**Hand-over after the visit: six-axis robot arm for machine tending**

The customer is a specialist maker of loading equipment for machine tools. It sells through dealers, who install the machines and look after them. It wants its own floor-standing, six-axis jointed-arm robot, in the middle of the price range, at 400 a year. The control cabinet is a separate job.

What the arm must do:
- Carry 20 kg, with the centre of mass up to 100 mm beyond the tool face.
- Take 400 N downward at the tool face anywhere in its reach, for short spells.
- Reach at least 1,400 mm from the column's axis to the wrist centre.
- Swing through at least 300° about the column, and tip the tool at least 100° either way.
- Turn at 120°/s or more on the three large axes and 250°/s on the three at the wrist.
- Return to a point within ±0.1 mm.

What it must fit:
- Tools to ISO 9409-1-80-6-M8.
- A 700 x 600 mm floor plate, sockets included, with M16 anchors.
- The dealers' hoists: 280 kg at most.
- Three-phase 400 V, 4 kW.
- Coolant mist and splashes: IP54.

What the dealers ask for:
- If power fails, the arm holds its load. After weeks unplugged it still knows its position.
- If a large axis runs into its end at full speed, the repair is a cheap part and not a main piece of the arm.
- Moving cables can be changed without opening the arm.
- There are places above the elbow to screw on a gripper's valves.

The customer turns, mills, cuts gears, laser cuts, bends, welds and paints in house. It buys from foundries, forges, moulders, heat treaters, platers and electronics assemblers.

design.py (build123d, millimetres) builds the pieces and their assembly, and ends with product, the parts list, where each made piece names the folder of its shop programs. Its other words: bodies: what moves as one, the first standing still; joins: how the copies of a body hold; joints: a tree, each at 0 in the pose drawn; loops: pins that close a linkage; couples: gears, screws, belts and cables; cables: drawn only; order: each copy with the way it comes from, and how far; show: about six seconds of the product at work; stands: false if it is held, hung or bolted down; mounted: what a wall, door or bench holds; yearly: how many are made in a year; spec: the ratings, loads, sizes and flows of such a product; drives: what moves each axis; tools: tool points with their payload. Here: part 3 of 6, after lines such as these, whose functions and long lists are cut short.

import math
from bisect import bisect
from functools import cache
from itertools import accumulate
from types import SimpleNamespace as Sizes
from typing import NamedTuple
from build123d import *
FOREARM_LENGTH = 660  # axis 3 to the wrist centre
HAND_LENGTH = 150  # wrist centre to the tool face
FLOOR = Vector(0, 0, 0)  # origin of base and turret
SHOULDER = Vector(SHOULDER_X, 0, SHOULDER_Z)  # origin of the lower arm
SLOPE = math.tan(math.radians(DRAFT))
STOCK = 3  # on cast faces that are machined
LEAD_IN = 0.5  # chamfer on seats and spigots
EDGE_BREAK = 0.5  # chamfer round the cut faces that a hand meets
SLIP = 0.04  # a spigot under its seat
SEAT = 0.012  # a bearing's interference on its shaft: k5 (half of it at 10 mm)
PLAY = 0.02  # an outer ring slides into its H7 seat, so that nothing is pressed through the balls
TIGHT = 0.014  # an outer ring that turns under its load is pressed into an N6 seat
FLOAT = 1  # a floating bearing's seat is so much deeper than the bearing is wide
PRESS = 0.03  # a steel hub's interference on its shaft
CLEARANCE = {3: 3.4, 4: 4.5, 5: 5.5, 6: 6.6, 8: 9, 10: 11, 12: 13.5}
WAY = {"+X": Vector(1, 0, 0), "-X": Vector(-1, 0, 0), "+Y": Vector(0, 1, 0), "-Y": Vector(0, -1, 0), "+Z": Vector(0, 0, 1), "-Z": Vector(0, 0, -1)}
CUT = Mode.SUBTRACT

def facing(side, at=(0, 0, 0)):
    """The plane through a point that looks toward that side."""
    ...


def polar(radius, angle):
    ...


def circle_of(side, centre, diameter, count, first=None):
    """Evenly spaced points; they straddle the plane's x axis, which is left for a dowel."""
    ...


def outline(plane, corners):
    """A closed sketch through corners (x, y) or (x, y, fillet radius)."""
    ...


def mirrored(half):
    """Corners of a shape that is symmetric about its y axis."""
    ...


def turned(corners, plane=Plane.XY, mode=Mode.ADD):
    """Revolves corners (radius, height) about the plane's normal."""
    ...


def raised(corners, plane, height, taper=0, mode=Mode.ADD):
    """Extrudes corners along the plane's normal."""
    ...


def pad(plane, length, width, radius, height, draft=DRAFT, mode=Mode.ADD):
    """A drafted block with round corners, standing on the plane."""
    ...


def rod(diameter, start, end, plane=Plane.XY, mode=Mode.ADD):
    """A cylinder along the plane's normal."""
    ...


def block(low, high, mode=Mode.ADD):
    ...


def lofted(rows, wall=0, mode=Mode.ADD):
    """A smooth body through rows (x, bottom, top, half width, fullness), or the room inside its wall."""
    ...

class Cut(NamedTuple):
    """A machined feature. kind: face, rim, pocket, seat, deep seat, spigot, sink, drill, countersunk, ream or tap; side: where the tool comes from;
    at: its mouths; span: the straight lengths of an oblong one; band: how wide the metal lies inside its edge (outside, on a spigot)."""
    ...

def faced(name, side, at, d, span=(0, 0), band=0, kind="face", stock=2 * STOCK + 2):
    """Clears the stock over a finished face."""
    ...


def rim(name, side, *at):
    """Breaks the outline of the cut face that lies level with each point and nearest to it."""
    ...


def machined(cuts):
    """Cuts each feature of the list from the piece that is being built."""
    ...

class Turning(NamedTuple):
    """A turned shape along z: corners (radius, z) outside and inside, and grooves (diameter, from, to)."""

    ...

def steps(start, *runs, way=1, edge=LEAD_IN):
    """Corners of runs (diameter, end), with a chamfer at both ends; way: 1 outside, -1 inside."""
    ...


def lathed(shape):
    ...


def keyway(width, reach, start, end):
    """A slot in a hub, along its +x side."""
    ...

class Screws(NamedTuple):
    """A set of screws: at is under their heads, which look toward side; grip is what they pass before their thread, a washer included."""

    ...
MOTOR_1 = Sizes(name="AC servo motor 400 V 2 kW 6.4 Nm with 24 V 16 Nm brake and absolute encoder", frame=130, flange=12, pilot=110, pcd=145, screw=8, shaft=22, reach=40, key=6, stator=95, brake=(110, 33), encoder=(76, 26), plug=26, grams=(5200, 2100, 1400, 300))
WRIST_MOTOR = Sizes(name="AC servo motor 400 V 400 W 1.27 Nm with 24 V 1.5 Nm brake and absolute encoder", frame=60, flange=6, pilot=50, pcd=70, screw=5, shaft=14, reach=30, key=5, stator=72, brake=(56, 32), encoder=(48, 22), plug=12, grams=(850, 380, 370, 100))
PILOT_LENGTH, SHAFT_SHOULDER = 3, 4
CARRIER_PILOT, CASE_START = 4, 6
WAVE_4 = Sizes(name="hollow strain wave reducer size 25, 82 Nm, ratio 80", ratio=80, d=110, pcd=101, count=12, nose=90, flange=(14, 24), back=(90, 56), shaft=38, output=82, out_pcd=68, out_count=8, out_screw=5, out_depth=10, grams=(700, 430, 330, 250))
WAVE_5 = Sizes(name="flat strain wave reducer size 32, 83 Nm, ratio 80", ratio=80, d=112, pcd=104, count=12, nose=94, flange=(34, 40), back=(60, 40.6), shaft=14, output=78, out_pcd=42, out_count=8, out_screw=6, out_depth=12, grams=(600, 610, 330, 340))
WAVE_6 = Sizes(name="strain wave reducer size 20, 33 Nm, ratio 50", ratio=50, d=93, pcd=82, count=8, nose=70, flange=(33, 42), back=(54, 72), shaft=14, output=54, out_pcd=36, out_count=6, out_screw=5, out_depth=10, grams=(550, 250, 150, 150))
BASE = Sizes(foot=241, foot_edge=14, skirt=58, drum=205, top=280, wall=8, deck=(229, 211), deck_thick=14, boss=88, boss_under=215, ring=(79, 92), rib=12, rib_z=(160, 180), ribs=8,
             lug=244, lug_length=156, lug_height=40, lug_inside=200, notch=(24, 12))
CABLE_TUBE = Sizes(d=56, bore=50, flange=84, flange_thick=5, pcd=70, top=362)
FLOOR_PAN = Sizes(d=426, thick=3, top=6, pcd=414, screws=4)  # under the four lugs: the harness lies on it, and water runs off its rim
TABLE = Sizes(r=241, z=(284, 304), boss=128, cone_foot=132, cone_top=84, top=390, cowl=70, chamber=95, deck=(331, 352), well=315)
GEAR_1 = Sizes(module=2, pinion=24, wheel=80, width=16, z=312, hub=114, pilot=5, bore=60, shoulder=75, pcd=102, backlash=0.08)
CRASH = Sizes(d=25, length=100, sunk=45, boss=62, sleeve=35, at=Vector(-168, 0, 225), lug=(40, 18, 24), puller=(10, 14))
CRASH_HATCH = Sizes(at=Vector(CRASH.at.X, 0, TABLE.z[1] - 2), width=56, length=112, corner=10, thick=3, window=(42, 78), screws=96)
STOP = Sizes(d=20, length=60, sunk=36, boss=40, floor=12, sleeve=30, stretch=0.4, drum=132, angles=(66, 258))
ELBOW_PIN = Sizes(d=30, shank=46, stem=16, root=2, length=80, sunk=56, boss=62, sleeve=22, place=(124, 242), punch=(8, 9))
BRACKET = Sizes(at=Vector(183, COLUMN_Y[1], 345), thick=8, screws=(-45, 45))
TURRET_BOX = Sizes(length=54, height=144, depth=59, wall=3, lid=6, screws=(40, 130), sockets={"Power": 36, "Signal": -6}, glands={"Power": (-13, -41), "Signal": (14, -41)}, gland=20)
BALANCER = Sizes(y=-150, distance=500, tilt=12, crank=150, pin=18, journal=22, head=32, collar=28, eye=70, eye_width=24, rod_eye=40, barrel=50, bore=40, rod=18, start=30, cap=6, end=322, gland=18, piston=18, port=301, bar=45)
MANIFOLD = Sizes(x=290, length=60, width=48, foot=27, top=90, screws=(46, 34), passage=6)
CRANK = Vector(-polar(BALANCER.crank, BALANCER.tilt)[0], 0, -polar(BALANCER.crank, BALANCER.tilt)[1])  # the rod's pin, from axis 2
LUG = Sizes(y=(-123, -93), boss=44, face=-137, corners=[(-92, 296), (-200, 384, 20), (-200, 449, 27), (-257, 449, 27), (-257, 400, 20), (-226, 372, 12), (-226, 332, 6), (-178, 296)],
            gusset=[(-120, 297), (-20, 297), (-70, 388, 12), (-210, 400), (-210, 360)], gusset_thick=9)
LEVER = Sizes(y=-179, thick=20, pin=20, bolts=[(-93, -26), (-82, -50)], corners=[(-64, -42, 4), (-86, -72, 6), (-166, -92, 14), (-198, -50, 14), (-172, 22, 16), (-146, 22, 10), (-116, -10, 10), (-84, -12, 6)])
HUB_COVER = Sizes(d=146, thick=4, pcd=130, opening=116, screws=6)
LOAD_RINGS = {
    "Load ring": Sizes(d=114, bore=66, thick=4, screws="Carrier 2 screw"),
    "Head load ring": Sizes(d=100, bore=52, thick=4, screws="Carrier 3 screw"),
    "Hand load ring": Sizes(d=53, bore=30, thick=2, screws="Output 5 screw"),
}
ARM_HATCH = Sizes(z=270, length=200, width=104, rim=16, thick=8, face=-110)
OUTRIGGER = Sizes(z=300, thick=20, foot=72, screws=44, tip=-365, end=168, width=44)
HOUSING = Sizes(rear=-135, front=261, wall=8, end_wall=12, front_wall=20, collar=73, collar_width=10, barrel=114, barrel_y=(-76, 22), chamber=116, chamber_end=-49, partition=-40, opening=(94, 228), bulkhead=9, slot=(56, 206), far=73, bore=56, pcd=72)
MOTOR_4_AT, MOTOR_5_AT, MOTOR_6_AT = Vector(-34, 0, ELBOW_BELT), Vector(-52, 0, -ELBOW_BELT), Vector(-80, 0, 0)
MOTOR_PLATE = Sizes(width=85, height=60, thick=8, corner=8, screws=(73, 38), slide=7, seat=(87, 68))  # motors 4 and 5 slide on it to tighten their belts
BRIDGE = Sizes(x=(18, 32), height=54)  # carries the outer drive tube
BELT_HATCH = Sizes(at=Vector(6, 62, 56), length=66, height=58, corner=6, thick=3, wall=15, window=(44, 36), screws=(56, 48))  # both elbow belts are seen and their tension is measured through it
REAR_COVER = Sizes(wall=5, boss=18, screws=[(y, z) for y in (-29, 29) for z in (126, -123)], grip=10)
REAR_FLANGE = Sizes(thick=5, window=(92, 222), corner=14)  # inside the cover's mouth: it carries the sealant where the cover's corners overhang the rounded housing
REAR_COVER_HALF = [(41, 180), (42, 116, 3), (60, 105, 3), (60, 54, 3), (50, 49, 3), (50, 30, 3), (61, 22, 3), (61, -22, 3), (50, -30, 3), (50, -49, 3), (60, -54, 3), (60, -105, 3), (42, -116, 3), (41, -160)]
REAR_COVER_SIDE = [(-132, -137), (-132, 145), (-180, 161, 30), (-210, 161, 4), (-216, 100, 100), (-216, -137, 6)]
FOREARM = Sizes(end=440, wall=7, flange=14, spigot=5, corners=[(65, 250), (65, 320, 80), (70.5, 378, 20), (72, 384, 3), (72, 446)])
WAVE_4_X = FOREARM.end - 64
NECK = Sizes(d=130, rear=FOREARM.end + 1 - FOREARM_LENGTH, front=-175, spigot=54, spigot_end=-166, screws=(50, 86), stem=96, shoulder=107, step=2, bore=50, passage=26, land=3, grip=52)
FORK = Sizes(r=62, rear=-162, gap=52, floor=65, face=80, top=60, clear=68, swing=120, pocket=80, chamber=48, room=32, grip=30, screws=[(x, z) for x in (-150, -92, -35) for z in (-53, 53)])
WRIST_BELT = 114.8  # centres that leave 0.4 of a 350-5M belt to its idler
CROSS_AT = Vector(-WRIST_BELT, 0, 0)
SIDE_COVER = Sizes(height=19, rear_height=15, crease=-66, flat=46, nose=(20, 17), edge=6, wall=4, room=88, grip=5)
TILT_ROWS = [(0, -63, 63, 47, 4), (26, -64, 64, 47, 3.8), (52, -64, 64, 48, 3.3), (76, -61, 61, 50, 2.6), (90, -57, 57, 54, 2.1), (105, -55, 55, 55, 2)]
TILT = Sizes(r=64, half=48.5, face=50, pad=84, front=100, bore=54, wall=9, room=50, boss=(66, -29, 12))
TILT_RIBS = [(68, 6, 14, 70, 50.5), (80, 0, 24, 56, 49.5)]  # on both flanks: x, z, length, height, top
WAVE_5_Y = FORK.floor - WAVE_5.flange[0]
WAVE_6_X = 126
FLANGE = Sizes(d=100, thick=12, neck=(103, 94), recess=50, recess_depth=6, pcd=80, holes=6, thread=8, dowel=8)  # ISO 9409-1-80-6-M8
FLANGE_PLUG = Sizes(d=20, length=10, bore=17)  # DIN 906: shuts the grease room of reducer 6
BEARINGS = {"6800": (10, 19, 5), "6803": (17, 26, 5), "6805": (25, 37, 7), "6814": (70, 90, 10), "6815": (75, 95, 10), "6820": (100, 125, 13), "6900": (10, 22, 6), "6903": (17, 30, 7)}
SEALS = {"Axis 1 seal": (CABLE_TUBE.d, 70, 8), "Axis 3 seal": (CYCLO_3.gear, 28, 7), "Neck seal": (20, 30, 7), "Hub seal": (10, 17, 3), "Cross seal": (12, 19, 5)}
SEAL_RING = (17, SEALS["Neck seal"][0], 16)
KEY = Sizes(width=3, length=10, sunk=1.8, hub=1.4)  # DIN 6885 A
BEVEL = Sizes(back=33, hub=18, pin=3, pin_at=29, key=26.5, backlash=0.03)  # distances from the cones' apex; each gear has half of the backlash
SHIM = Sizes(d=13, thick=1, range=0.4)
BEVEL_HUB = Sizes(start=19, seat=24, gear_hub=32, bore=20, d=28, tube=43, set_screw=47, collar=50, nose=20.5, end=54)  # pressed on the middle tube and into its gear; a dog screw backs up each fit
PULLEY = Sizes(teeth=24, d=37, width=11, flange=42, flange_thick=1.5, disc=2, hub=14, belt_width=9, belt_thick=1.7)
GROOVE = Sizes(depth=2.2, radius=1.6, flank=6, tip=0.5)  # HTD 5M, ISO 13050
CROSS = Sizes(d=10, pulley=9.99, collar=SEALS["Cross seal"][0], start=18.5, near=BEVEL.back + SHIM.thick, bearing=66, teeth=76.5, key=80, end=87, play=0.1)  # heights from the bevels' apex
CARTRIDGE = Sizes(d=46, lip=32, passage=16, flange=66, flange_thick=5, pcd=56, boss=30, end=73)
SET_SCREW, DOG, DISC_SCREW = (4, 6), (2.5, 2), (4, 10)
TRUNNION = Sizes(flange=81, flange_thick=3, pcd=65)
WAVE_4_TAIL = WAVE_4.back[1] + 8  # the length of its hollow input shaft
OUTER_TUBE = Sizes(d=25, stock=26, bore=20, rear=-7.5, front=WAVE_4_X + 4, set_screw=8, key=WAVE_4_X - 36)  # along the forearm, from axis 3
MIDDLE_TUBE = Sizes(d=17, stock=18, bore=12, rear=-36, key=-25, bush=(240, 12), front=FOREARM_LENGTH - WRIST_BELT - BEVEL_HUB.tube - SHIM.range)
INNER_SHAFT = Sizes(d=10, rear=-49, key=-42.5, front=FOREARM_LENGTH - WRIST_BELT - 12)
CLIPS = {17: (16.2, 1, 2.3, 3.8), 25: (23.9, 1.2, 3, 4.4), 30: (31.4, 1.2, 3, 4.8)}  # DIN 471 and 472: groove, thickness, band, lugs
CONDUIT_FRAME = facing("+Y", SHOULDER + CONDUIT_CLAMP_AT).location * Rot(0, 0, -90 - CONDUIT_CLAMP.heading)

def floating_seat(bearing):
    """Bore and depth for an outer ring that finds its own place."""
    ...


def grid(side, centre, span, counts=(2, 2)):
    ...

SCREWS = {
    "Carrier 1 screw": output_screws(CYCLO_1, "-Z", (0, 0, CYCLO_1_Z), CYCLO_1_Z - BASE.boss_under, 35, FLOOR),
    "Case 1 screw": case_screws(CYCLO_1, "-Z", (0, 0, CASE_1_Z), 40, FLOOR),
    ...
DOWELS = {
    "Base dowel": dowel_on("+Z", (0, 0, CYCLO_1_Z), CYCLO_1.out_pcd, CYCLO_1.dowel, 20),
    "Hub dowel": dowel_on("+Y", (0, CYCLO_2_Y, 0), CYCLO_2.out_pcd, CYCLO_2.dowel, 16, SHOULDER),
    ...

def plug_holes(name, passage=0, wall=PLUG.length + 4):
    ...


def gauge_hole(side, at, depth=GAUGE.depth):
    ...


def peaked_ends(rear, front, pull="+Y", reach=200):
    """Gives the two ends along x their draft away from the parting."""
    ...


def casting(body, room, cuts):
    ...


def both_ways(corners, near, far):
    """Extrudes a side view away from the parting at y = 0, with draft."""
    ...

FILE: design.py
def rear_cover_shape(wall):
    low, high, *back = [(x + wall * (x < -200), z - math.copysign(wall, z), *r) for x, z, *r in REAR_COVER_SIDE]
    mouth = [(x + 30, z) for x, z in (low, high)] if wall else [low]
    with BuildPart() as side:
        both_ways([*mouth, high, *back], -70, 70)
    with BuildPart() as part:
        section_ = outline(facing("+X", (-230, 0, 0)), mirrored(REAR_COVER_HALF))
        extrude(offset(section_, -wall, kind=Kind.ARC, mode=Mode.PRIVATE) if wall else section_, 140, dir=WAY["+X"])
        add(side.part, mode=Mode.INTERSECT)
    return part.part


@cache
def rear_cover_body():
    return rear_cover_shape(0)


@cache
def rear_cover_room():
    flange_back = facing("+X", (HOUSING.rear - REAR_FLANGE.thick, 0, 0))
    with BuildPart() as room:
        add(rear_cover_shape(REAR_COVER.wall))
        with BuildSketch(flange_back):
            Rectangle(*[2 * size for size in REAR_FLANGE.window])
            RectangleRounded(*REAR_FLANGE.window, REAR_FLANGE.corner, mode=CUT)
        extrude(amount=50, mode=CUT)
        for y, z in REAR_COVER.screws:
            rod(REAR_COVER.boss, -230, HOUSING.rear + STOCK, facing("+X", (0, y, z)), CUT)
            if z < 0:  # the lower bosses fill their corners
                raised([(y, z), (2 * y, z), (2 * y, z - REAR_COVER.boss), (y, z - REAR_COVER.boss)], flange_back, -90, mode=CUT)
    return room.part


REAR_COVER_CUTS = [
    faced("joint face", "+X", (HOUSING.rear, 0, 6), 20, (110, 274), band=50, stock=STOCK + 1),
    SCREWS["Rear cover screw"].passing("screw holes", from_below=True),
    SCREWS["Rear cover screw"].sunk("screw wells", 74),
]


def make_rear_cover():
    return casting(rear_cover_body(), rear_cover_room(), REAR_COVER_CUTS)


WAVE_4_SEAT = WAVE_4_X - WAVE_4.flange[1]
FOREARM_MOUTH = BEARINGS["6820"][1] - 2 * STOCK


@cache
def forearm_body():
    with BuildPart() as body:
        turned([(0, FOREARM.corners[0][1]), *FOREARM.corners, (0, FOREARM.corners[-1][1])], facing("+X"))
        peaked_ends(HOUSING.front - FOREARM.spigot - STOCK, FOREARM.end + STOCK, "+Z")
    return body.part


@cache
def forearm_room():
    inside, flange, seat = FOREARM.corners[0][0] - FOREARM.wall, HOUSING.front + FOREARM.flange + 2, WAVE_4_SEAT + STOCK
    with BuildPart() as room:
        turned([(0, HOUSING.front - 40), (20, HOUSING.front - 40), (20, flange, 3), (inside, flange, 6), (inside, WAVE_4_SEAT - 24, 5), (WAVE_4.back[0] / 2 - STOCK, WAVE_4_SEAT - 14, 3), (WAVE_4.back[0] / 2 - STOCK, seat), (WAVE_4.d / 2 - 2, seat),
                (inside + 3, seat + 12, 6), (inside + 6, 388, 20), (inside + 6, FOREARM.end - 38, 10), (FOREARM_MOUTH / 2, FOREARM.end - 30, 6), (FOREARM_MOUTH / 2, FOREARM.end + 40), (0, FOREARM.end + 40)], facing("+X"))
    return room.part


FOREARM_CUTS = [
    faced("spigot's end", "-X", (HOUSING.front - FOREARM.spigot, 0, 0), 136, stock=5),
    Cut("spigot", "spigot", "-X", [Vector(HOUSING.front - FOREARM.spigot, 0, 0)], HOUSING.bore - SLIP, FOREARM.spigot, band=40),
    SCREWS["Forearm screw"].passing("screw holes", from_below=True, beyond=STOCK),
    DOWELS["Forearm dowel"].hole("-X"),
    faced("front face", "+X", (FOREARM.end, 0, 0), 150, band=24, stock=6),
    Cut("neck bearing", "seat", "+X", [Vector(FOREARM.end, 0, 0)], floating_seat("6820")[0], floating_seat("6820")[1] + NECK.step - 1, band=8),
    Cut("room for the reducer's flange", "pocket", "+X", [Vector(WAVE_4_SEAT + 12, 0, 0)], WAVE_4.d + 2, 12, band=16),
    Cut("reducer 4 pilot", "seat", "+X", [Vector(WAVE_4_SEAT, 0, 0)], WAVE_4.back[0], 18, band=6),
    SCREWS["Case 4 screw"].tapped("reducer 4 screws"),
    SCREWS["Forearm screw"].sunk("screw seats", 3),
    gauge_hole("-Z", (FOREARM.end - 23, 0, -FOREARM.corners[-1][0])),
]


def make_forearm():
    return casting(forearm_body(), forearm_room(), FOREARM_CUTS)


def cheek(shrink=0):
    """The side view of a wrist cheek and its cover."""
    r = FORK.r - shrink
    with BuildSketch() as sketch:
        Circle(r)
        with Locations((FORK.rear + shrink, 0)):
            Rectangle(-FORK.rear - shrink, 2 * r, align=(Align.MIN, Align.CENTER))
        fillet(sketch.vertices().group_by(Axis.X)[0], 6)
    return sketch.sketch


@cache
def fork_body():
    f, (along, across) = FORK, polar(1, FORK.swing - 90)
    apex, reach = -f.clear / along, f.r + 5
    with BuildPart() as cheeks:
        extrude(Plane.XZ * cheek(), f.face + 6, both=True)
        outer = f.face + STOCK + 1
        raised(mirrored([(outer - reach * SLOPE, -reach), (outer, 0), (outer - reach * SLOPE, reach)]), facing("+X", (NECK.front, 0, 0)), 250, mode=Mode.INTERSECT)
        raised(mirrored([(f.gap + reach * SLOPE, -reach), (f.gap, 0), (f.gap + reach * SLOPE, reach)]), facing("+X", (NECK.front, 0, 0)), 250, mode=CUT)
        raised([(f.rear - 9, -reach), (f.rear + reach * SLOPE, -reach), (f.rear, 0), (f.rear + reach * SLOPE, reach), (f.rear - 9, reach)], Plane.XZ.offset(-100), 200, mode=CUT)
    with BuildPart() as body:
        flank = apex - f.top * across / along
        raised([(apex, 0, 12), (flank, f.top, 5), (f.rear + 14, f.top, 10), (f.rear + 2, f.top - 10), (f.rear + 1, 0), (f.rear + 2, 10 - f.top), (f.rear + 14, -f.top, 10), (flank, -f.top, 5)], Plane.XZ.offset(-f.gap - 6), 2 * f.gap + 12)
        add(cheeks.part)
        turned([(0, NECK.front - 9), (NECK.d / 2 - 2, NECK.front - 9), (NECK.d / 2 - 2, NECK.front + 8, 10), (f.top - 3, f.rear + 22), (0, f.rear + 22)], facing("+X"))
        peaked_ends(NECK.front - STOCK, 2 * f.r, "+Z")
    return body.part


@cache
def fork_room():
    f, across = FORK, facing("+Y")
    with BuildPart() as room:
        turned([(0, NECK.front - 40), (f.chamber / 2 - STOCK, NECK.front - 40), (f.chamber / 2 - STOCK, NECK.spigot_end + 2), (f.room, NECK.spigot_end + 10, 6), (f.room, CROSS_AT.X + 3, 10), (14, CROSS_AT.X + 23, 6), (0, CROSS_AT.X + 23)], facing("+X"))
        rod(CARTRIDGE.d - 2 * STOCK, -f.face, f.face, facing("+Y", CROSS_AT))
        rod(WAVE_5.nose - 2 * STOCK, -f.face - 30, f.face + 30, across)
        for way in (1, -1):
            with BuildSketch(across.offset(way * (f.floor + STOCK))):
                with Locations(CROSS_AT / 2):
                    SlotCenterToCenter(WRIST_BELT, f.pocket - 2 * STOCK)
            extrude(amount=way * 45)
    return room.part


def cheek_cuts(side, cover, k):
    way = WAY[side]
    return [
        faced("cover face", side, way * FORK.face + ((FORK.rear + FORK.r) / 2, 0, 0), 20, (FORK.r - FORK.rear - 14, 2 * FORK.r - 14), stock=STOCK + 2),
        Cut("belt room", "pocket", side, [way * FORK.face + CROSS_AT / 2], FORK.pocket, FORK.face - FORK.floor, (WRIST_BELT, 0)),
        Cut("room on axis 5", "pocket", side, [way * FORK.face], WAVE_5.d + 2, FORK.face - FORK.floor, band=16),
        Cut("cartridge seat", "seat", side, [way * FORK.floor + CROSS_AT], CARTRIDGE.d, FORK.floor + 1),
        SCREWS[f"Cartridge {k} screw"].tapped("cartridge screws"),
        SCREWS[f"Idler {k} screw"].tapped("idler's screw"),
        SCREWS[cover].tapped("cover screws"),
    ]


FORK_CUTS = [
    faced("neck face", "-X", (NECK.front, 0, 0), NECK.d + 4, stock=6),
    Cut("neck pilot", "seat", "-X", [Vector(NECK.front, 0, 0)], NECK.spigot, NECK.spigot_end - NECK.front + 1),
    Cut("bevel room", "pocket", "-X", [Vector(NECK.spigot_end, 0, 0)], FORK.chamber, -WRIST_BELT - NECK.spigot_end - 8),
    SCREWS["Fork screw"].passing("screw holes", from_below=True),
    DOWELS["Fork dowel"].hole("-X"),
    *cheek_cuts("+Y", "Far cover screw", 5),
    Cut("reducer 5 pilot", "seat", "+Y", [Vector(0, FORK.floor, 0)], WAVE_5.nose, FORK.floor - FORK.gap + 1),
    SCREWS["Case 5 screw"].tapped("reducer 5 screws")._replace(depth=FORK.floor - FORK.gap + 2),
    *cheek_cuts("-Y", "Near cover screw", 6),
    Cut("support bearing", "seat", "-Y", [Vector(0, -FORK.floor, 0)], *floating_seat("6815")),
    Cut("trunnion passage", "pocket", "-Y", [Vector(0, floating_seat("6815")[1] - FORK.floor, 0)], BEARINGS["6815"][1] - 4, 4),
    SCREWS["Fork screw"].sunk("screw wells", 50),
    *plug_holes("Wrist grease plug", 40),
    *plug_holes("Wrist drain plug", 40),
    gauge_hole("-Z", (0, -(FORK.gap + FORK.floor) / 2, -FORK.r)),
]


def make_wrist_housing():
    return casting(fork_body(), fork_room(), FORK_CUTS)


def side_cover_shape(wall):
    c, r = SIDE_COVER, FORK.r
    crease, tip = Vector(c.crease, c.flat, c.height), Vector(*c.nose, c.height)
    facets = [
        (Vector(0, 0, c.height), Vector(10, 0, c.height), Vector(0, 10, c.height)),
        (crease, Vector(FORK.rear, c.flat, c.rear_height), Vector(FORK.rear, 0, c.rear_height)),
        (tip, Vector(tip.X, 0, c.height), Vector(r, 0, c.edge)),
        *[[Vector(p.X, way * p.Y, p.Z) for p in points] for way in (1, -1) for points in (
            (crease, Vector(FORK.rear, c.flat, c.rear_height), Vector(c.crease, r, c.edge + 3)),
            (crease, tip, Vector(*polar(r, 62), c.edge)))],
    ]
    with BuildPart() as part:
        if wall:
            pad(facing("+Z", ((FORK.rear + r) / 2, 0, -STOCK - 1)), r - FORK.rear - 2 * c.edge - 10, c.room, c.room / 2 - 2, c.height + STOCK, draft=3)
        else:
            loft([Plane.XY.offset(-STOCK) * cheek(), Plane.XY.offset(c.height + 1) * cheek(1)], ruled=True)
        for a, b, p in facets:
            normal = (b - a).cross(p - a).normalized()
            normal = normal if normal.Z > 0 else -normal
            split(bisect_by=Plane(a - normal * wall, z_dir=normal), keep=Keep.BOTTOM)
    return part.part


@cache
def side_cover_body():
    return side_cover_shape(0)


@cache
def side_cover_room():
    return side_cover_shape(SIDE_COVER.wall)


SIDE_COVER_SCREWS = SCREWS["Near cover screw"]._replace(side="+Z", at=[Vector(x, y, SIDE_COVER.grip) for x, y in FORK.screws])
SIDE_COVER_CUTS = [
    faced("joint face", "-Z", ((FORK.rear + FORK.r) / 2, 0, 0), 20, (FORK.r - FORK.rear - 14, 2 * FORK.r - 14), stock=STOCK + 1),
    SIDE_COVER_SCREWS.sunk("screw seats", SIDE_COVER.height - SIDE_COVER.grip),
    SIDE_COVER_SCREWS.passing("screw holes"),
]


def make_side_cover():
    return casting(side_cover_body(), side_cover_room(), SIDE_COVER_CUTS)


@cache
def tilt_body():
    t = TILT
    with BuildPart() as body:
        lofted(TILT_ROWS)
        peaked_ends(-t.r, t.front + STOCK)
        turned([(0, -t.face - 2), (t.pad / 2, -t.face - 2), (t.pad / 2 + 2, -t.half), (t.r - 1, -t.half, 8), (t.r + 1, 0), (t.r - 1, t.half, 8), (0, t.half)], facing("+Y"))
        for side in ("+Y", "-Y"):
            for x, z, length, height, top in TILT_RIBS:
                pad(facing(side, Vector(x, 0, z) + WAY[side] * 30), length, height, 5, top - 30, draft=3)
        turned([(0, 30), (t.boss[2] / 2 + 1, 30), (t.boss[2] / 2, t.face + 1, 2), (0, t.face + 1)], facing("-Y", (t.boss[0], 0, t.boss[1])))
    return body.part


WAVE_6_SEAT = WAVE_6_X - WAVE_6.flange[1]


@cache
def tilt_room():
    t, bore, floor = TILT, TILT.bore / 2 - STOCK, WAVE_5_Y - TILT.wall - STOCK
    with BuildPart() as room:
        turned([(0, -t.face - 35), (bore, -t.face - 35), (bore, 20 - t.face), (t.room, 20 - t.face, 8), (t.room, floor - 2, 8), (bore, floor - 2), (bore - 2, floor), (0, floor)], facing("+Y"))
        rod(WAVE_6.back[0] - 2 * STOCK, 0, t.front + 40, facing("+X"))
        block((-t.room, floor, -t.room), (t.room, t.face, t.room), CUT)
    return room.part


TILT_CUTS = [
    faced("trunnion face", "-Y", (0, -TILT.face, 0), TILT.pad + 8, kind="pocket", stock=STOCK),
    Cut("trunnion pilot", "seat", "-Y", [Vector(0, -TILT.face, 0)], TILT.bore, TILT.face + WAVE_5_Y - TILT.wall),
    SCREWS["Trunnion screw"].tapped("trunnion screws"),
    Cut("room for reducer 5", "pocket", "+Y", [Vector(0, TILT.face + 1, 0)], WAVE_5.nose + 3, TILT.face + 1 - WAVE_5_Y - CARRIER_PILOT),
    Cut("output pilot", "seat", "+Y", [Vector(0, WAVE_5_Y + CARRIER_PILOT, 0)], WAVE_5.output, CARRIER_PILOT),
    SCREWS["Output 5 screw"].passing("output screws", from_below=True),
    DOWELS["Hand dowel"].seat("+Y"),
    faced("nose", "+X", (TILT.front, 0, 0), 120, stock=STOCK + 1),
    Cut("room for the reducer's flange", "pocket", "+X", [Vector(TILT.front, 0, 0)], WAVE_6.d + 1, TILT.front - WAVE_6_SEAT),
    Cut("reducer 6 pilot", "seat", "+X", [Vector(WAVE_6_SEAT, 0, 0)], WAVE_6.back[0], WAVE_6.back[1] - WAVE_6.flange[1] + 2),
    SCREWS["Case 6 screw"].tapped("reducer 6 screws"),
    *plug_holes("Hand grease plug", 40),
    *plug_holes("Hand drain plug", wall=TILT.r - TILT.room),
    *[gauge_hole("-Z", at) for at in ((0, -TILT.face / 2, -TILT.r - 0.5), (TILT_ROWS[3][0], 0, TILT_ROWS[3][1]))],
]


def make_tilting_body():
    return casting(tilt_body(), tilt_room(), TILT_CUTS)


# ---------------------------------------------------------------- turned pieces
def on_axis(screws, z):
    """A set of screws as the turned piece that they hold sees them: heads up, at that height."""
    own = SCREWS[screws]
    centre = sum(own.at, Vector()) / len(own.at)
    return own._replace(side="+Z", at=[facing(own.side, centre).to_local_coords(p) + (0, 0, z) for p in own.at])


def axial_dowel(name, side):
    """The seat for a dowel along x, as a turned piece sees it."""
    return DOWELS[name]._replace(at=Vector(DOWELS[name].at.Y, 0, DOWELS[name].at.X)).seat(side)


def key_seat(d, z):
    return Cut("keyway", "pocket", "+X", [Vector(d / 2, 0, z)], KEY.width, KEY.sunk, (0, KEY.length - KEY.width))


def pin_hole(d, z):
    return Cut("pin hole", "ream", "+X", [Vector(d / 2, 0, z)], BEVEL.pin, d + 1)


def clip_groove(d, z):
    return CLIPS[d][0], z, z + CLIPS[d][1] + 0.1


def turned_piece(shape, cuts=()):
    with BuildPart() as piece:
        lathed(shape)
        if cuts:
            machined(cuts)
    return piece.part


TUBE_FOOT = BASE.boss_under - CABLE_TUBE.flange_thick
CABLE_TUBE_SHAPE = Turning(steps(0, (CABLE_TUBE.flange, CABLE_TUBE.flange_thick), (CABLE_TUBE.d - SLIP, CABLE_TUBE.top - TUBE_FOOT), edge=1), steps(0, (CABLE_TUBE.bore, CABLE_TUBE.top - TUBE_FOOT), way=-1, edge=1))
CABLE_TUBE_CUTS = [on_axis("Cable tube screw", CABLE_TUBE.flange_thick).passing("screw holes", from_below=True, beyond=0.5)]


def make_cable_tube():
    return turned_piece(CABLE_TUBE_SHAPE, CABLE_TUBE_CUTS)


def involute(radius, base):
    return math.sqrt(max((radius / base) ** 2 - 1, 0)) - math.acos(min(base / radius, 1))


def half_tooth(module, teeth, backlash, radius):
    """Half the angle, in radians, that a 20 degree involute tooth takes at that radius."""
    pitch = module * teeth / 2
    base = pitch * math.cos(math.radians(20))
    return (math.pi * module / 2 - backlash) / (2 * pitch) + involute(pitch, base) - involute(radius, base)


def hobbed(teeth, start, end, phase=0):
    """Cuts the gaps of a spur gear; one tooth lies on +x, or so many pitches beside it."""
    m, pitch = GEAR_1.module, GEAR_1.module * teeth / 2
    root, base = pitch - 1.25 * m, pitch * math.cos(math.radians(20))
    radii = [max(root, base), pitch, pitch + 1.25 * m]
    flank = [polar(r, 180 / teeth - math.degrees(half_tooth(m, teeth, GEAR_1.backlash, r))) for r in radii]
    foot = [v * root / radii[0] for v in flank[0]]
    with BuildSketch(Plane.XY.offset(start)) as gaps:
        with BuildLine(mode=Mode.PRIVATE) as gap:
            for way in (1, -1):
                ThreePointArc(*[(x, way * y) for x, y in flank])
            Line(flank[2], (flank[2][0], -flank[2][1]))
            Polyline(*([flank[0]] if root < base else []), tuple(foot), (foot[0], -foot[1]), *([(flank[0][0], -flank[0][1])] if root < base else []))
        with PolarLocations(0, teeth, start_angle=(180 + 360 * phase) / teeth):
            add(Face(gap.wire()))
    extrude(gaps.sketch, end - start, dir=WAY["+Z"], mode=CUT)


GEAR_JOURNAL = (BEARINGS["6814"][0] + SEAT, TABLE.deck[0] - GEAR_1.z, TABLE.deck[0] - GEAR_1.z + BEARINGS["6814"][2])  # diameter, from, to
CENTRE_GEAR_SHAPE = Turning(steps(0, (GEAR_1.module * (GEAR_1.wheel + 2), GEAR_1.width), (GEAR_1.shoulder, GEAR_JOURNAL[1]), GEAR_JOURNAL[::2]), steps(0, (GEAR_1.hub, GEAR_1.pilot), (GEAR_1.bore, GEAR_JOURNAL[2]), way=-1))
CENTRE_GEAR_CUTS = [on_axis("Centre gear screw", GEAR_1.width).countersunk("screw holes")]


def make_centre_gear():
    with BuildPart() as gear:
        lathed(CENTRE_GEAR_SHAPE)
        machined(CENTRE_GEAR_CUTS)
        hobbed(GEAR_1.wheel, 0, GEAR_1.width, phase=0.5)
    return gear.part


def hub_length(motor):
    """A hub on a motor's shaft stands a little past its end, so that the washer clamps it."""
    return motor.reach - SHAFT_SHOULDER + 0.5


def hub_slot(motor):
    return motor.shaft / 2 + motor.key / 2 - 0.2


PINION_HUB = (36, 15)
PINION_SHAPE = Turning(steps(0, PINION_HUB, (GEAR_1.module * (GEAR_1.pinion + 2), hub_length(MOTOR_1))), steps(0, (MOTOR_1.shaft, hub_length(MOTOR_1)), way=-1))


def make_pinion():
    with BuildPart() as gear:
        lathed(PINION_SHAPE)
        keyway(MOTOR_1.key, hub_slot(MOTOR_1), 0, hub_length(MOTOR_1))
        hobbed(GEAR_1.pinion, PINION_HUB[1], hub_length(MOTOR_1))
    return gear.part


JOURNAL_LENGTH = 2 * (LUG.face - BALANCER.y)
PIN_RUNS = (BALANCER.pin - SLIP, 0), (BALANCER.journal - 0.06, JOURNAL_LENGTH)
PIVOT_PIN_END = LUG.face - LUG.y[1] + 2  # short of the lug's back, so that its screw draws the shoulder home
PIVOT_PIN_SHAPE = Turning(steps(PIVOT_PIN_END, *PIN_RUNS, (BALANCER.head, JOURNAL_LENGTH + 4)))
PIVOT_PIN_CUTS = [SCREWS["Pivot screw"].tapped("screw hole")._replace(side="-Z", at=[Vector(0, 0, PIVOT_PIN_END)])]
COLLAR_END = LUG.face - LEVER.y - 0.2  # the lever shuts the crank pin in by its collar
CRANK_PIN_SHAPE = Turning(steps(-33, *PIN_RUNS, (BALANCER.collar, COLLAR_END), (LEVER.pin - SLIP, LUG.face - LEVER.y + LEVER.thick + 2)))


def make_pivot_pin():
    return turned_piece(PIVOT_PIN_SHAPE, PIVOT_PIN_CUTS)


def make_crank_pin():
    return turned_piece(CRANK_PIN_SHAPE)


STOP_PIN_SHAPE, CRASH_PIN_SHAPE = (Turning(steps(0, (pin.d - SLIP, pin.length), edge=1)) for pin in (STOP, CRASH))
CRASH_PIN_CUTS = [Cut("puller's thread", "tap", "+Z", [Vector(0, 0, CRASH.length)], *CRASH.puller)]
ELBOW_PIN_RUNS = steps(0, (ELBOW_PIN.d - SLIP, ELBOW_PIN.shank), (ELBOW_PIN.stem, ELBOW_PIN.length), edge=1)
STEM_FOOT = ELBOW_PIN.shank + ELBOW_PIN.root
ELBOW_PIN_SHAPE = Turning([*ELBOW_PIN_RUNS[:3], (ELBOW_PIN.stem / 2 + ELBOW_PIN.root, ELBOW_PIN.shank), (ELBOW_PIN.stem / 2, STEM_FOOT), *ELBOW_PIN_RUNS[4:]])


def make_stop_pin():
    return turned_piece(STOP_PIN_SHAPE)


def make_crash_pin():
    return turned_piece(CRASH_PIN_SHAPE, CRASH_PIN_CUTS)


def make_elbow_pin():
    return turned_piece(ELBOW_PIN_SHAPE)


NECK_CLIP = -WRIST_BELT - BEVEL_HUB.end
NECK_BEARINGS = NECK_CLIP - 2 * BEARINGS["6903"][2]  # where the pair begins
NECK_SEAL, NECK_FACE = NECK_BEARINGS - NECK.land, WAVE_4_X - FOREARM_LENGTH
NECK_JOURNAL = NECK.rear - NECK.step - BEARINGS["6820"][2]
NECK_SHAPE = Turning(steps(NECK_FACE - CARRIER_PILOT, (NECK.stem, NECK_JOURNAL), (BEARINGS["6820"][0] + SEAT, NECK.rear - NECK.step), (NECK.shoulder, NECK.rear), (NECK.d, NECK.front), (NECK.spigot - SLIP, NECK.spigot_end)),
                     steps(NECK_FACE - CARRIER_PILOT, (WAVE_4.output, NECK_FACE), (NECK.bore, NECK_SEAL - SEALS["Neck seal"][2]), (SEALS["Neck seal"][1], NECK_SEAL), (NECK.passage, NECK_BEARINGS), (BEARINGS["6903"][1] + PLAY, NECK.spigot_end), way=-1),
                     inside_grooves=[clip_groove(30, NECK_CLIP)])
NECK_SCREWS = on_axis("Neck screw", SCREWS["Neck screw"].at[0].X)
NECK_CUTS = [
    NECK_SCREWS.sunk("screw wells", NECK.front - NECK_SCREWS.at[0].Z),
    on_axis("Fork screw", SCREWS["Fork screw"].at[0].X).tapped("wrist housing screws"),
    axial_dowel("Fork dowel", "+Z"),
    NECK_SCREWS.passing("screw holes", from_below=True),
    axial_dowel("Neck dowel", "-Z"),
    gauge_hole("-Y", (0, -NECK.d / 2, NECK.rear + 10)),
]


def make_wrist_neck():
    return turned_piece(NECK_SHAPE, NECK_CUTS)


OUTER_TUBE_SHAPE = Turning(steps(OUTER_TUBE.rear, (OUTER_TUBE.d + SEAT, BRIDGE.x[0] + BEARINGS["6805"][2]), (OUTER_TUBE.stock, WAVE_4_X - WAVE_4_TAIL), (OUTER_TUBE.d - 0.02, OUTER_TUBE.front)),
                           [(OUTER_TUBE.bore / 2, OUTER_TUBE.rear), (OUTER_TUBE.bore / 2, OUTER_TUBE.front)], [clip_groove(25, WAVE_4_X)])
OUTER_TUBE_CUTS = [key_seat(OUTER_TUBE.d, OUTER_TUBE.key), Cut("dog's hole", "drill", "+X", [Vector(OUTER_TUBE.stock / 2, 0, OUTER_TUBE.set_screw)], DOG[0] + 0.1, 4)]
BELT_4_X, BELT_5_X = (at.X + SHAFT_SHOULDER + PULLEY.hub + PULLEY.flange_thick for at in (MOTOR_4_AT, MOTOR_5_AT))  # where the teeth begin
SEAL_RING_X = FOREARM_LENGTH + NECK_BEARINGS - SEAL_RING[2]
MIDDLE_TUBE_SHAPE = Turning(steps(MIDDLE_TUBE.rear, (MIDDLE_TUBE.d + SEAT, BELT_4_X + BEARINGS["6803"][2]), (MIDDLE_TUBE.stock, SEAL_RING_X), (MIDDLE_TUBE.d + SEAT, MIDDLE_TUBE.front)),
                            [(MIDDLE_TUBE.bore / 2, MIDDLE_TUBE.rear), (MIDDLE_TUBE.bore / 2, MIDDLE_TUBE.front)], [clip_groove(17, BELT_5_X - CLIPS[17][1] - 0.1)])
MIDDLE_TUBE_CUTS = [
    key_seat(MIDDLE_TUBE.d, MIDDLE_TUBE.key),
    Cut("glue hole", "drill", "+X", [Vector(MIDDLE_TUBE.stock / 2, 0, MIDDLE_TUBE.bush[0] + MIDDLE_TUBE.bush[1] / 2)], DOG[0] + 0.1, 4),
    Cut("dog's slot", "pocket", "+X", [Vector(MIDDLE_TUBE.stock / 2, 0, FOREARM_LENGTH - WRIST_BELT - BEVEL_HUB.set_screw)], DOG[0] + 0.1, 3.5, (0, 2 * SHIM.range)),
]

INNER_SHAFT_SHAPE = Turning(steps(INNER_SHAFT.rear, (INNER_SHAFT.d, INNER_SHAFT.front)))
INNER_SHAFT_CUTS = [key_seat(INNER_SHAFT.d, INNER_SHAFT.key), pin_hole(INNER_SHAFT.d, FOREARM_LENGTH - WRIST_BELT - BEVEL.pin_at)]
PULLEY_SEAT, PULLEY_END = CROSS.bearing + BEARINGS["6900"][2], CROSS.teeth + PULLEY.width
COLLAR_START = CROSS.near + BEARINGS["6900"][2]
CROSS_RUNS = steps(CROSS.start, (CROSS.d + SEAT / 2, COLLAR_START), (CROSS.collar, CROSS.bearing), (CROSS.d + SEAT / 2, PULLEY_SEAT), (CROSS.pulley, CROSS.end))
CROSS_SHAFT_SHAPE = Turning([*CROSS_RUNS[:3], (CROSS.collar / 2 - 0.3, COLLAR_START), (CROSS.collar / 2, COLLAR_START + 1), *CROSS_RUNS[4:7], (CROSS.pulley / 2, PULLEY_SEAT + 1), *CROSS_RUNS[8:]])  # the taper leads the collar into its seal
DISC_SCREWS = Screws(*DISC_SCREW, "+Z", [Vector(0, 0, PULLEY_END + PULLEY.disc)], PULLEY_END + PULLEY.disc - CROSS.end)  # clamps disc, pulley and inner ring against the collar
BEVEL_THREAD = Cut("end screw", "tap", "-Z", [Vector(0, 0, CROSS.start)], 4, 11.5)
CROSS_SHAFT_CUTS = [key_seat(CROSS.d, CROSS.key), key_seat(CROSS.d + SEAT / 2, BEVEL.key), DISC_SCREWS.tapped("end screw"), BEVEL_THREAD]
BEVEL_HUB_SHAPE = Turning(steps(BEVEL_HUB.start, (BEVEL_HUB.seat + PRESS, BEVEL.back), (BEVEL_HUB.d, BEVEL_HUB.collar), (BEVEL_HUB.nose, BEVEL_HUB.end - SHIM.thick), edge=0.3),
                          steps(BEVEL_HUB.start, (BEVEL_HUB.bore, CROSS.near), (BEARINGS["6800"][1] + 0.03, CROSS.near + BEARINGS["6800"][2]), (MIDDLE_TUBE.d + SEAT - PRESS, BEVEL_HUB.end - SHIM.thick), way=-1, edge=0.3))
BEVEL_HUB_CUTS = [Cut("dog screw", "tap", "+X", [Vector(BEVEL_HUB.d / 2, 0, BEVEL_HUB.set_screw)], SET_SCREW[0], 7),
                  Cut("dog's hole", "drill", "+X", [Vector(BEVEL_HUB.gear_hub / 2, 0, BEVEL.pin_at)], DOG[0] + 0.1, 8)]


def make_bevel_hub():
    return turned_piece(BEVEL_HUB_SHAPE, BEVEL_HUB_CUTS)


def make_outer_tube():
    return turned_piece(OUTER_TUBE_SHAPE, OUTER_TUBE_CUTS)


def make_middle_tube():
    return turned_piece(MIDDLE_TUBE_SHAPE, MIDDLE_TUBE_CUTS)


def make_inner_shaft():
    return turned_piece(INNER_SHAFT_SHAPE, INNER_SHAFT_CUTS)


def make_cross_shaft():
    return turned_piece(CROSS_SHAFT_SHAPE, CROSS_SHAFT_CUTS)


CROSS_SEAL = COLLAR_START + 1
# A bearing goes in from each end, against a shoulder; the seal lies between them.
CROSS_BORE = steps(CARTRIDGE.lip, (BEARINGS["6900"][1] + PLAY, COLLAR_START), (SEALS["Cross seal"][1], CROSS_SEAL + SEALS["Cross seal"][2]), (CARTRIDGE.passage, CROSS.bearing - CROSS.play), (BEARINGS["6900"][1] + PLAY, CARTRIDGE.end), way=-1, edge=0.3)
CARTRIDGE_SHAPE = Turning(steps(CARTRIDGE.lip, (CARTRIDGE.d - SLIP, FORK.floor), (CARTRIDGE.flange, FORK.floor + CARTRIDGE.flange_thick), (CARTRIDGE.boss, CARTRIDGE.end)), CROSS_BORE)
CARTRIDGE_CUTS = [on_axis("Cartridge 5 screw", FORK.floor + CARTRIDGE.flange_thick).passing("screw holes")]
TRUNNION_SHAPE = Turning(steps(CARTRIDGE.lip, (TILT.bore - SLIP, TILT.face), (BEARINGS["6815"][0] + SEAT, FORK.floor), (TRUNNION.flange, FORK.floor + TRUNNION.flange_thick), (CARTRIDGE.boss, CARTRIDGE.end)), CROSS_BORE)
TRUNNION_CUTS = [on_axis("Trunnion screw", FORK.floor + TRUNNION.flange_thick).passing("screw holes")]


def make_cartridge():
    return turned_piece(CARTRIDGE_SHAPE, CARTRIDGE_CUTS)


def make_trunnion():
    return turned_piece(TRUNNION_SHAPE, TRUNNION_CUTS)


class Pulley(NamedTuple):
    """A timing pulley with 24 HTD 5M grooves: its teeth lie from z = 0 down, its flange and hub above them."""

    hub: float
    length: float
    bores: list
    key: tuple = ()

    @property
    def shape(self):
        outside = steps(-PULLEY.width, (PULLEY.d, 0), (PULLEY.flange, PULLEY.flange_thick), (self.hub, self.length), edge=0.3)
        return Turning(outside, steps(-PULLEY.width, *self.bores[:-1], (self.bores[-1], self.length), way=-1, edge=0.3))


MOTOR_PULLEY = Pulley(26, PULLEY.flange_thick + PULLEY.hub, [WRIST_MOTOR.shaft], (WRIST_MOTOR.key, hub_slot(WRIST_MOTOR)))
# Both rings of the 6803 turn under the steady pull of belt 5, so both are tight, and it has C3 clearance. A flat mandrel presses them in together, until the inner ring meets its shoulder.
OUTER_PULLEY = Pulley(32, BRIDGE.x[0] - BELT_4_X - PULLEY.width, [(BEARINGS["6803"][1] - TIGHT, BEARINGS["6803"][2] + FLOAT / 2 - PULLEY.width), OUTER_TUBE.d + SEAT - PRESS])
OUTER_PULLEY_CUTS = [Cut("dog screw", "tap", "+X", [Vector(OUTER_PULLEY.hub / 2, 0, OUTER_TUBE.set_screw - BELT_4_X - PULLEY.width)], SET_SCREW[0], 5)]
MIDDLE_PULLEY = Pulley(23, BELT_4_X - BELT_5_X - PULLEY.width, [MIDDLE_TUBE.d + SEAT - PRESS], (KEY.width, MIDDLE_TUBE.d / 2 + KEY.hub))
WRIST_PULLEY = Pulley(15.5, CROSS.teeth - PULLEY_SEAT, [CROSS.d], (KEY.width, CROSS.d / 2 + KEY.hub))


def groove_side(inset=0):
    """One side of a belt groove on +x, or the way of a cutter of that radius: the centres of floor and tip radius, then the flank's two ends and the tip's end."""
    along, across = Vector(polar(1, GROOVE.flank)), Vector(polar(1, 90 + GROOVE.flank))
    floor = Vector(PULLEY.d / 2 - GROOVE.depth + GROOVE.radius, 0)
    beside = floor + across * (GROOVE.radius + GROOVE.tip)
    flank = math.sqrt((PULLEY.d / 2 - GROOVE.tip) ** 2 - beside.dot(across) ** 2) - beside.dot(along)
    tip, start = beside + along * flank, floor + across * (GROOVE.radius - inset)
    return floor, tip, start, start + along * flank, tip + tip.normalized() * (GROOVE.tip + inset)


def pulley(kind, cuts=()):
    floor, _, start, end, rim = groove_side()
    with BuildPart() as piece:
        lathed(kind.shape)
        with BuildSketch() as grooves:
            with BuildLine(mode=Mode.PRIVATE) as groove:
                Line(start, end)
                TangentArc(end, rim, tangent=end - start)
                Polyline(rim, rim + (1, 0), (rim.X + 1, 0))
                mirror(about=Plane.XZ)
                ThreePointArc(start, floor - (GROOVE.radius, 0), (start.X, -start.Y))
            with PolarLocations(0, PULLEY.teeth):
                add(Face(groove.wire()))
        extrude(grooves.sketch, PULLEY.width, dir=WAY["-Z"], mode=CUT)
        if kind.key:
            keyway(*kind.key, -PULLEY.width, kind.length)
        if cuts:
            machined(cuts)
    return piece.part


def make_motor_pulley():
    return pulley(MOTOR_PULLEY)


def make_outer_pulley():
    return pulley(OUTER_PULLEY, OUTER_PULLEY_CUTS)


def make_middle_pulley():
    return pulley(MIDDLE_PULLEY)


def make_wrist_pulley():
    return pulley(WRIST_PULLEY)


DISC_START = HAND_LENGTH - FLANGE.thick
FLANGE_SHAPE = Turning([(FLANGE.neck[0] / 2 - LEAD_IN, TILT.front + 1), (FLANGE.neck[0] / 2, TILT.front + 1 + LEAD_IN), (FLANGE.neck[1] / 2, DISC_START - 4),
                        (FLANGE.d / 2 - EDGE_BREAK, DISC_START + 1 - EDGE_BREAK), (FLANGE.d / 2, DISC_START + 1 + EDGE_BREAK), (FLANGE.d / 2, HAND_LENGTH - 1), (FLANGE.d / 2 - 1, HAND_LENGTH)],
                       steps(TILT.front + 1, (WAVE_6.nose + 4, WAVE_6_X - CARRIER_PILOT), (WAVE_6.output, WAVE_6_X), (FLANGE_PLUG.bore, HAND_LENGTH - FLANGE.recess_depth), (FLANGE.recess, HAND_LENGTH), way=-1, edge=1))
FLANGE_SCREWS = on_axis("Flange screw", SCREWS["Flange screw"].at[0].X)
FLANGE_CUTS = [
    FLANGE_SCREWS.sunk("screw seats", HAND_LENGTH - FLANGE.recess_depth - FLANGE_SCREWS.at[0].Z), FLANGE_SCREWS.passing("screw holes"),
    Cut("tool screws", "tap", "+Z", circle_of("+Z", (0, 0, HAND_LENGTH), FLANGE.pcd, FLANGE.holes, 0), FLANGE.thread, 12),
    Cut("tool dowel", "ream", "+Z", circle_of("+Z", (0, 0, HAND_LENGTH), FLANGE.pcd, 1, 90), FLANGE.dowel, 10),
    Cut("centre plug", "tap", "+Z", [Vector(0, 0, HAND_LENGTH - FLANGE.recess_depth)], FLANGE_PLUG.d, FLANGE_PLUG.length + 3),
    axial_dowel("Flange dowel", "-Z"),
    gauge_hole("-Y", (0, -FLANGE.d / 2, HAND_LENGTH - FLANGE.thick / 2)),
]


def make_tool_flange():
    return turned_piece(FLANGE_SHAPE, FLANGE_CUTS)


# ---------------------------------------------------------------- plates, manifold, pipe and board
HUB_COVER_CUTS = [on_axis("Hub cover screw", HUB_COVER.thick).countersunk("screw holes")]


def make_hub_cover():
    with BuildPart() as cover:
        rod(HUB_COVER.d, 0, HUB_COVER.thick)
        machined(HUB_COVER_CUTS)
    return cover.part


HATCH_HOLES = [p.position for p in GridLocations(ARM_HATCH.width - ARM_HATCH.rim, (ARM_HATCH.length - ARM_HATCH.rim) / 2, 2, 3).local_locations]
OUTRIGGER_HOLES = [Vector(p.X, ARM_HATCH.z - p.Z) for p in SCREWS["Outrigger screw"].at]
HATCH_CORNER = 8
HATCH_CUTS = [Cut("screw holes", "drill", "+Z", [p + (0, 0, ARM_HATCH.thick) for p in HATCH_HOLES], CLEARANCE[5], ARM_HATCH.thick + 1)]


def lasered_plate(length, width, corner, thick, *holes):
    """holes: (thread, places)"""
    with BuildPart() as plate:
        with BuildSketch():
            RectangleRounded(length, width, corner)
        extrude(amount=thick)
        for d, places in holes:
            with Locations(*places):
                Hole(CLEARANCE[d] / 2)
    return plate.part


def make_arm_hatch():
    return lasered_plate(ARM_HATCH.width, ARM_HATCH.length, HATCH_CORNER, ARM_HATCH.thick, (5, HATCH_HOLES), (8, OUTRIGGER_HOLES))


BELT_HATCH_HOLES = grid("+Z", FLOOR, BELT_HATCH.screws)


def make_belt_hatch():
    return lasered_plate(BELT_HATCH.length, BELT_HATCH.height, BELT_HATCH.corner, BELT_HATCH.thick, (4, BELT_HATCH_HOLES))


FLOOR_PAN_HOLES = on_axis("Floor pan screw", 0).at


def make_floor_pan():
    with BuildPart() as pan:
        rod(FLOOR_PAN.d, 0, FLOOR_PAN.thick)
        with Locations(*FLOOR_PAN_HOLES):
            Hole(CLEARANCE[5] / 2)
    return pan.part


CRASH_HATCH_HOLES = on_axis("Crash hatch screw", 0).at


def make_crash_hatch():
    return lasered_plate(CRASH_HATCH.width, CRASH_HATCH.length, CRASH_HATCH.corner, CRASH_HATCH.thick, (5, CRASH_HATCH_HOLES))


def moved(cut, by):
    return cut._replace(at=[p + by for p in cut.at])


CONDUIT_CLAMP_HOLES = [(CONDUIT_FRAME * Pos(p.X, p.Y)).position - SHOULDER for p in SCREWS["Conduit clamp screw"].at]
OUTRIGGER_CUTS = [moved(cut, (0, 0, -OUTRIGGER.z)) for cut in (SCREWS["Outrigger screw"].tapped("foot screws"), SCREWS["Conduit clamp screw"].tapped("clamp screws")._replace(side="+Y", at=CONDUIT_CLAMP_HOLES))]
OUTRIGGER_RIMS = [rim("upper edge", "+Z", (0, 0, OUTRIGGER.thick)), rim("lower edge", "-Z", FLOOR)]


def outrigger_blank():
    o, root = OUTRIGGER, ARM_HATCH.face + ARM_HATCH.thick
    with BuildPart() as blank:
        raised([(o.foot / 2, root), (o.foot / 2, root + 18, 10), (o.tip + o.width / 2, o.end), (o.tip - o.width / 2, o.end), (o.tip - o.width / 2, o.end - 20, 5), (-o.foot / 2, root + 26, 20), (-o.foot / 2, root)], Plane.XY, o.thick)
    return blank.part


def make_outrigger():
    with BuildPart() as part:
        add(outrigger_blank())
        chamfer(part.edges().filter_by(Plane.XY), EDGE_BREAK)
        machined(OUTRIGGER_CUTS)
    return part.part


BRACKET_CUTS = [
    SCREWS["Bracket screw"]._replace(side="+Z", at=[Vector(0, y, BRACKET.thick) for y in BRACKET.screws]).countersunk("screw holes"),
    SCREWS["Turret box screw"].tapped("box screws")._replace(depth=BRACKET.thick + 2),
]


def make_socket_bracket():
    with BuildPart() as part:
        with BuildSketch():
            RectangleRounded(TURRET_BOX.length, TURRET_BOX.height, 4)
        extrude(amount=BRACKET.thick)
        machined(BRACKET_CUTS)
    return part.part


LEVER_CUTS = [
    Cut("screw holes", "drill", "+Z", [Vector(x, y, LEVER.thick) for x, y in LEVER.bolts], CLEARANCE[10], LEVER.thick + 1),
    Cut("crank pin's eye", "seat", "+Z", [Vector(CRANK.X, CRANK.Z, LEVER.thick)], LEVER.pin, LEVER.thick + 0.3),
]


def make_lever():
    with BuildPart() as lever:
        raised(LEVER.corners, Plane.XY, LEVER.thick)
        machined(LEVER_CUTS)
    return lever.part


def load_ring_holes(name):
    screws = on_axis(LOAD_RINGS[name].screws, 0)
    return [*[(p.X, p.Y, CLEARANCE[screws.d]) for p in screws.at], (0, 0, LOAD_RINGS[name].bore)]


def load_ring(name):
    with BuildPart() as ring:
        rod(LOAD_RINGS[name].d, 0, LOAD_RINGS[name].thick)
        for x, y, d in load_ring_holes(name):
            with Locations((x, y)):
                Hole(d / 2)
    return ring.part


def make_load_ring():
    return load_ring("Load ring")


def make_head_load_ring():
    return load_ring("Head load ring")


def make_hand_load_ring():
    return load_ring("Hand load ring")


MOTOR_PLATE_CUTS = [
    Cut("motor pilot", "seat", "-Z", [FLOOR], WRIST_MOTOR.pilot, MOTOR_PLATE.thick + 0.3, band=10),
    Cut("motor screws", "tap", "-Z", circle_of("-Z", FLOOR, WRIST_MOTOR.pcd, 4), WRIST_MOTOR.screw, MOTOR_PLATE.thick + 2),
    Cut("slots", "pocket", "-Z", grid("-Z", FLOOR, MOTOR_PLATE.screws), CLEARANCE[5], MOTOR_PLATE.thick + 0.3, (0, MOTOR_PLATE.slide)),
]


def make_motor_plate():
    with BuildPart() as plate:
        with BuildSketch():
            RectangleRounded(MOTOR_PLATE.width, MOTOR_PLATE.height, MOTOR_PLATE.corner)
        extrude(amount=MOTOR_PLATE.thick)
        machined(MOTOR_PLATE_CUTS)
    return plate.part


DISC_BORE = CLEARANCE[DISC_SCREW[0]]


def make_guide_disc():
    with BuildPart() as disc:
        rod(PULLEY.flange, 0, PULLEY.disc)
        Hole(DISC_BORE / 2)
    return disc.part


MANIFOLD_BOX = ((-MANIFOLD.length / 2, -MANIFOLD.width / 2, MANIFOLD.foot), (MANIFOLD.length / 2, MANIFOLD.width / 2, MANIFOLD.top))
MANIFOLD_SCREWS = on_axis("Manifold screw", SCREWS["Manifold screw"].at[0].Z)
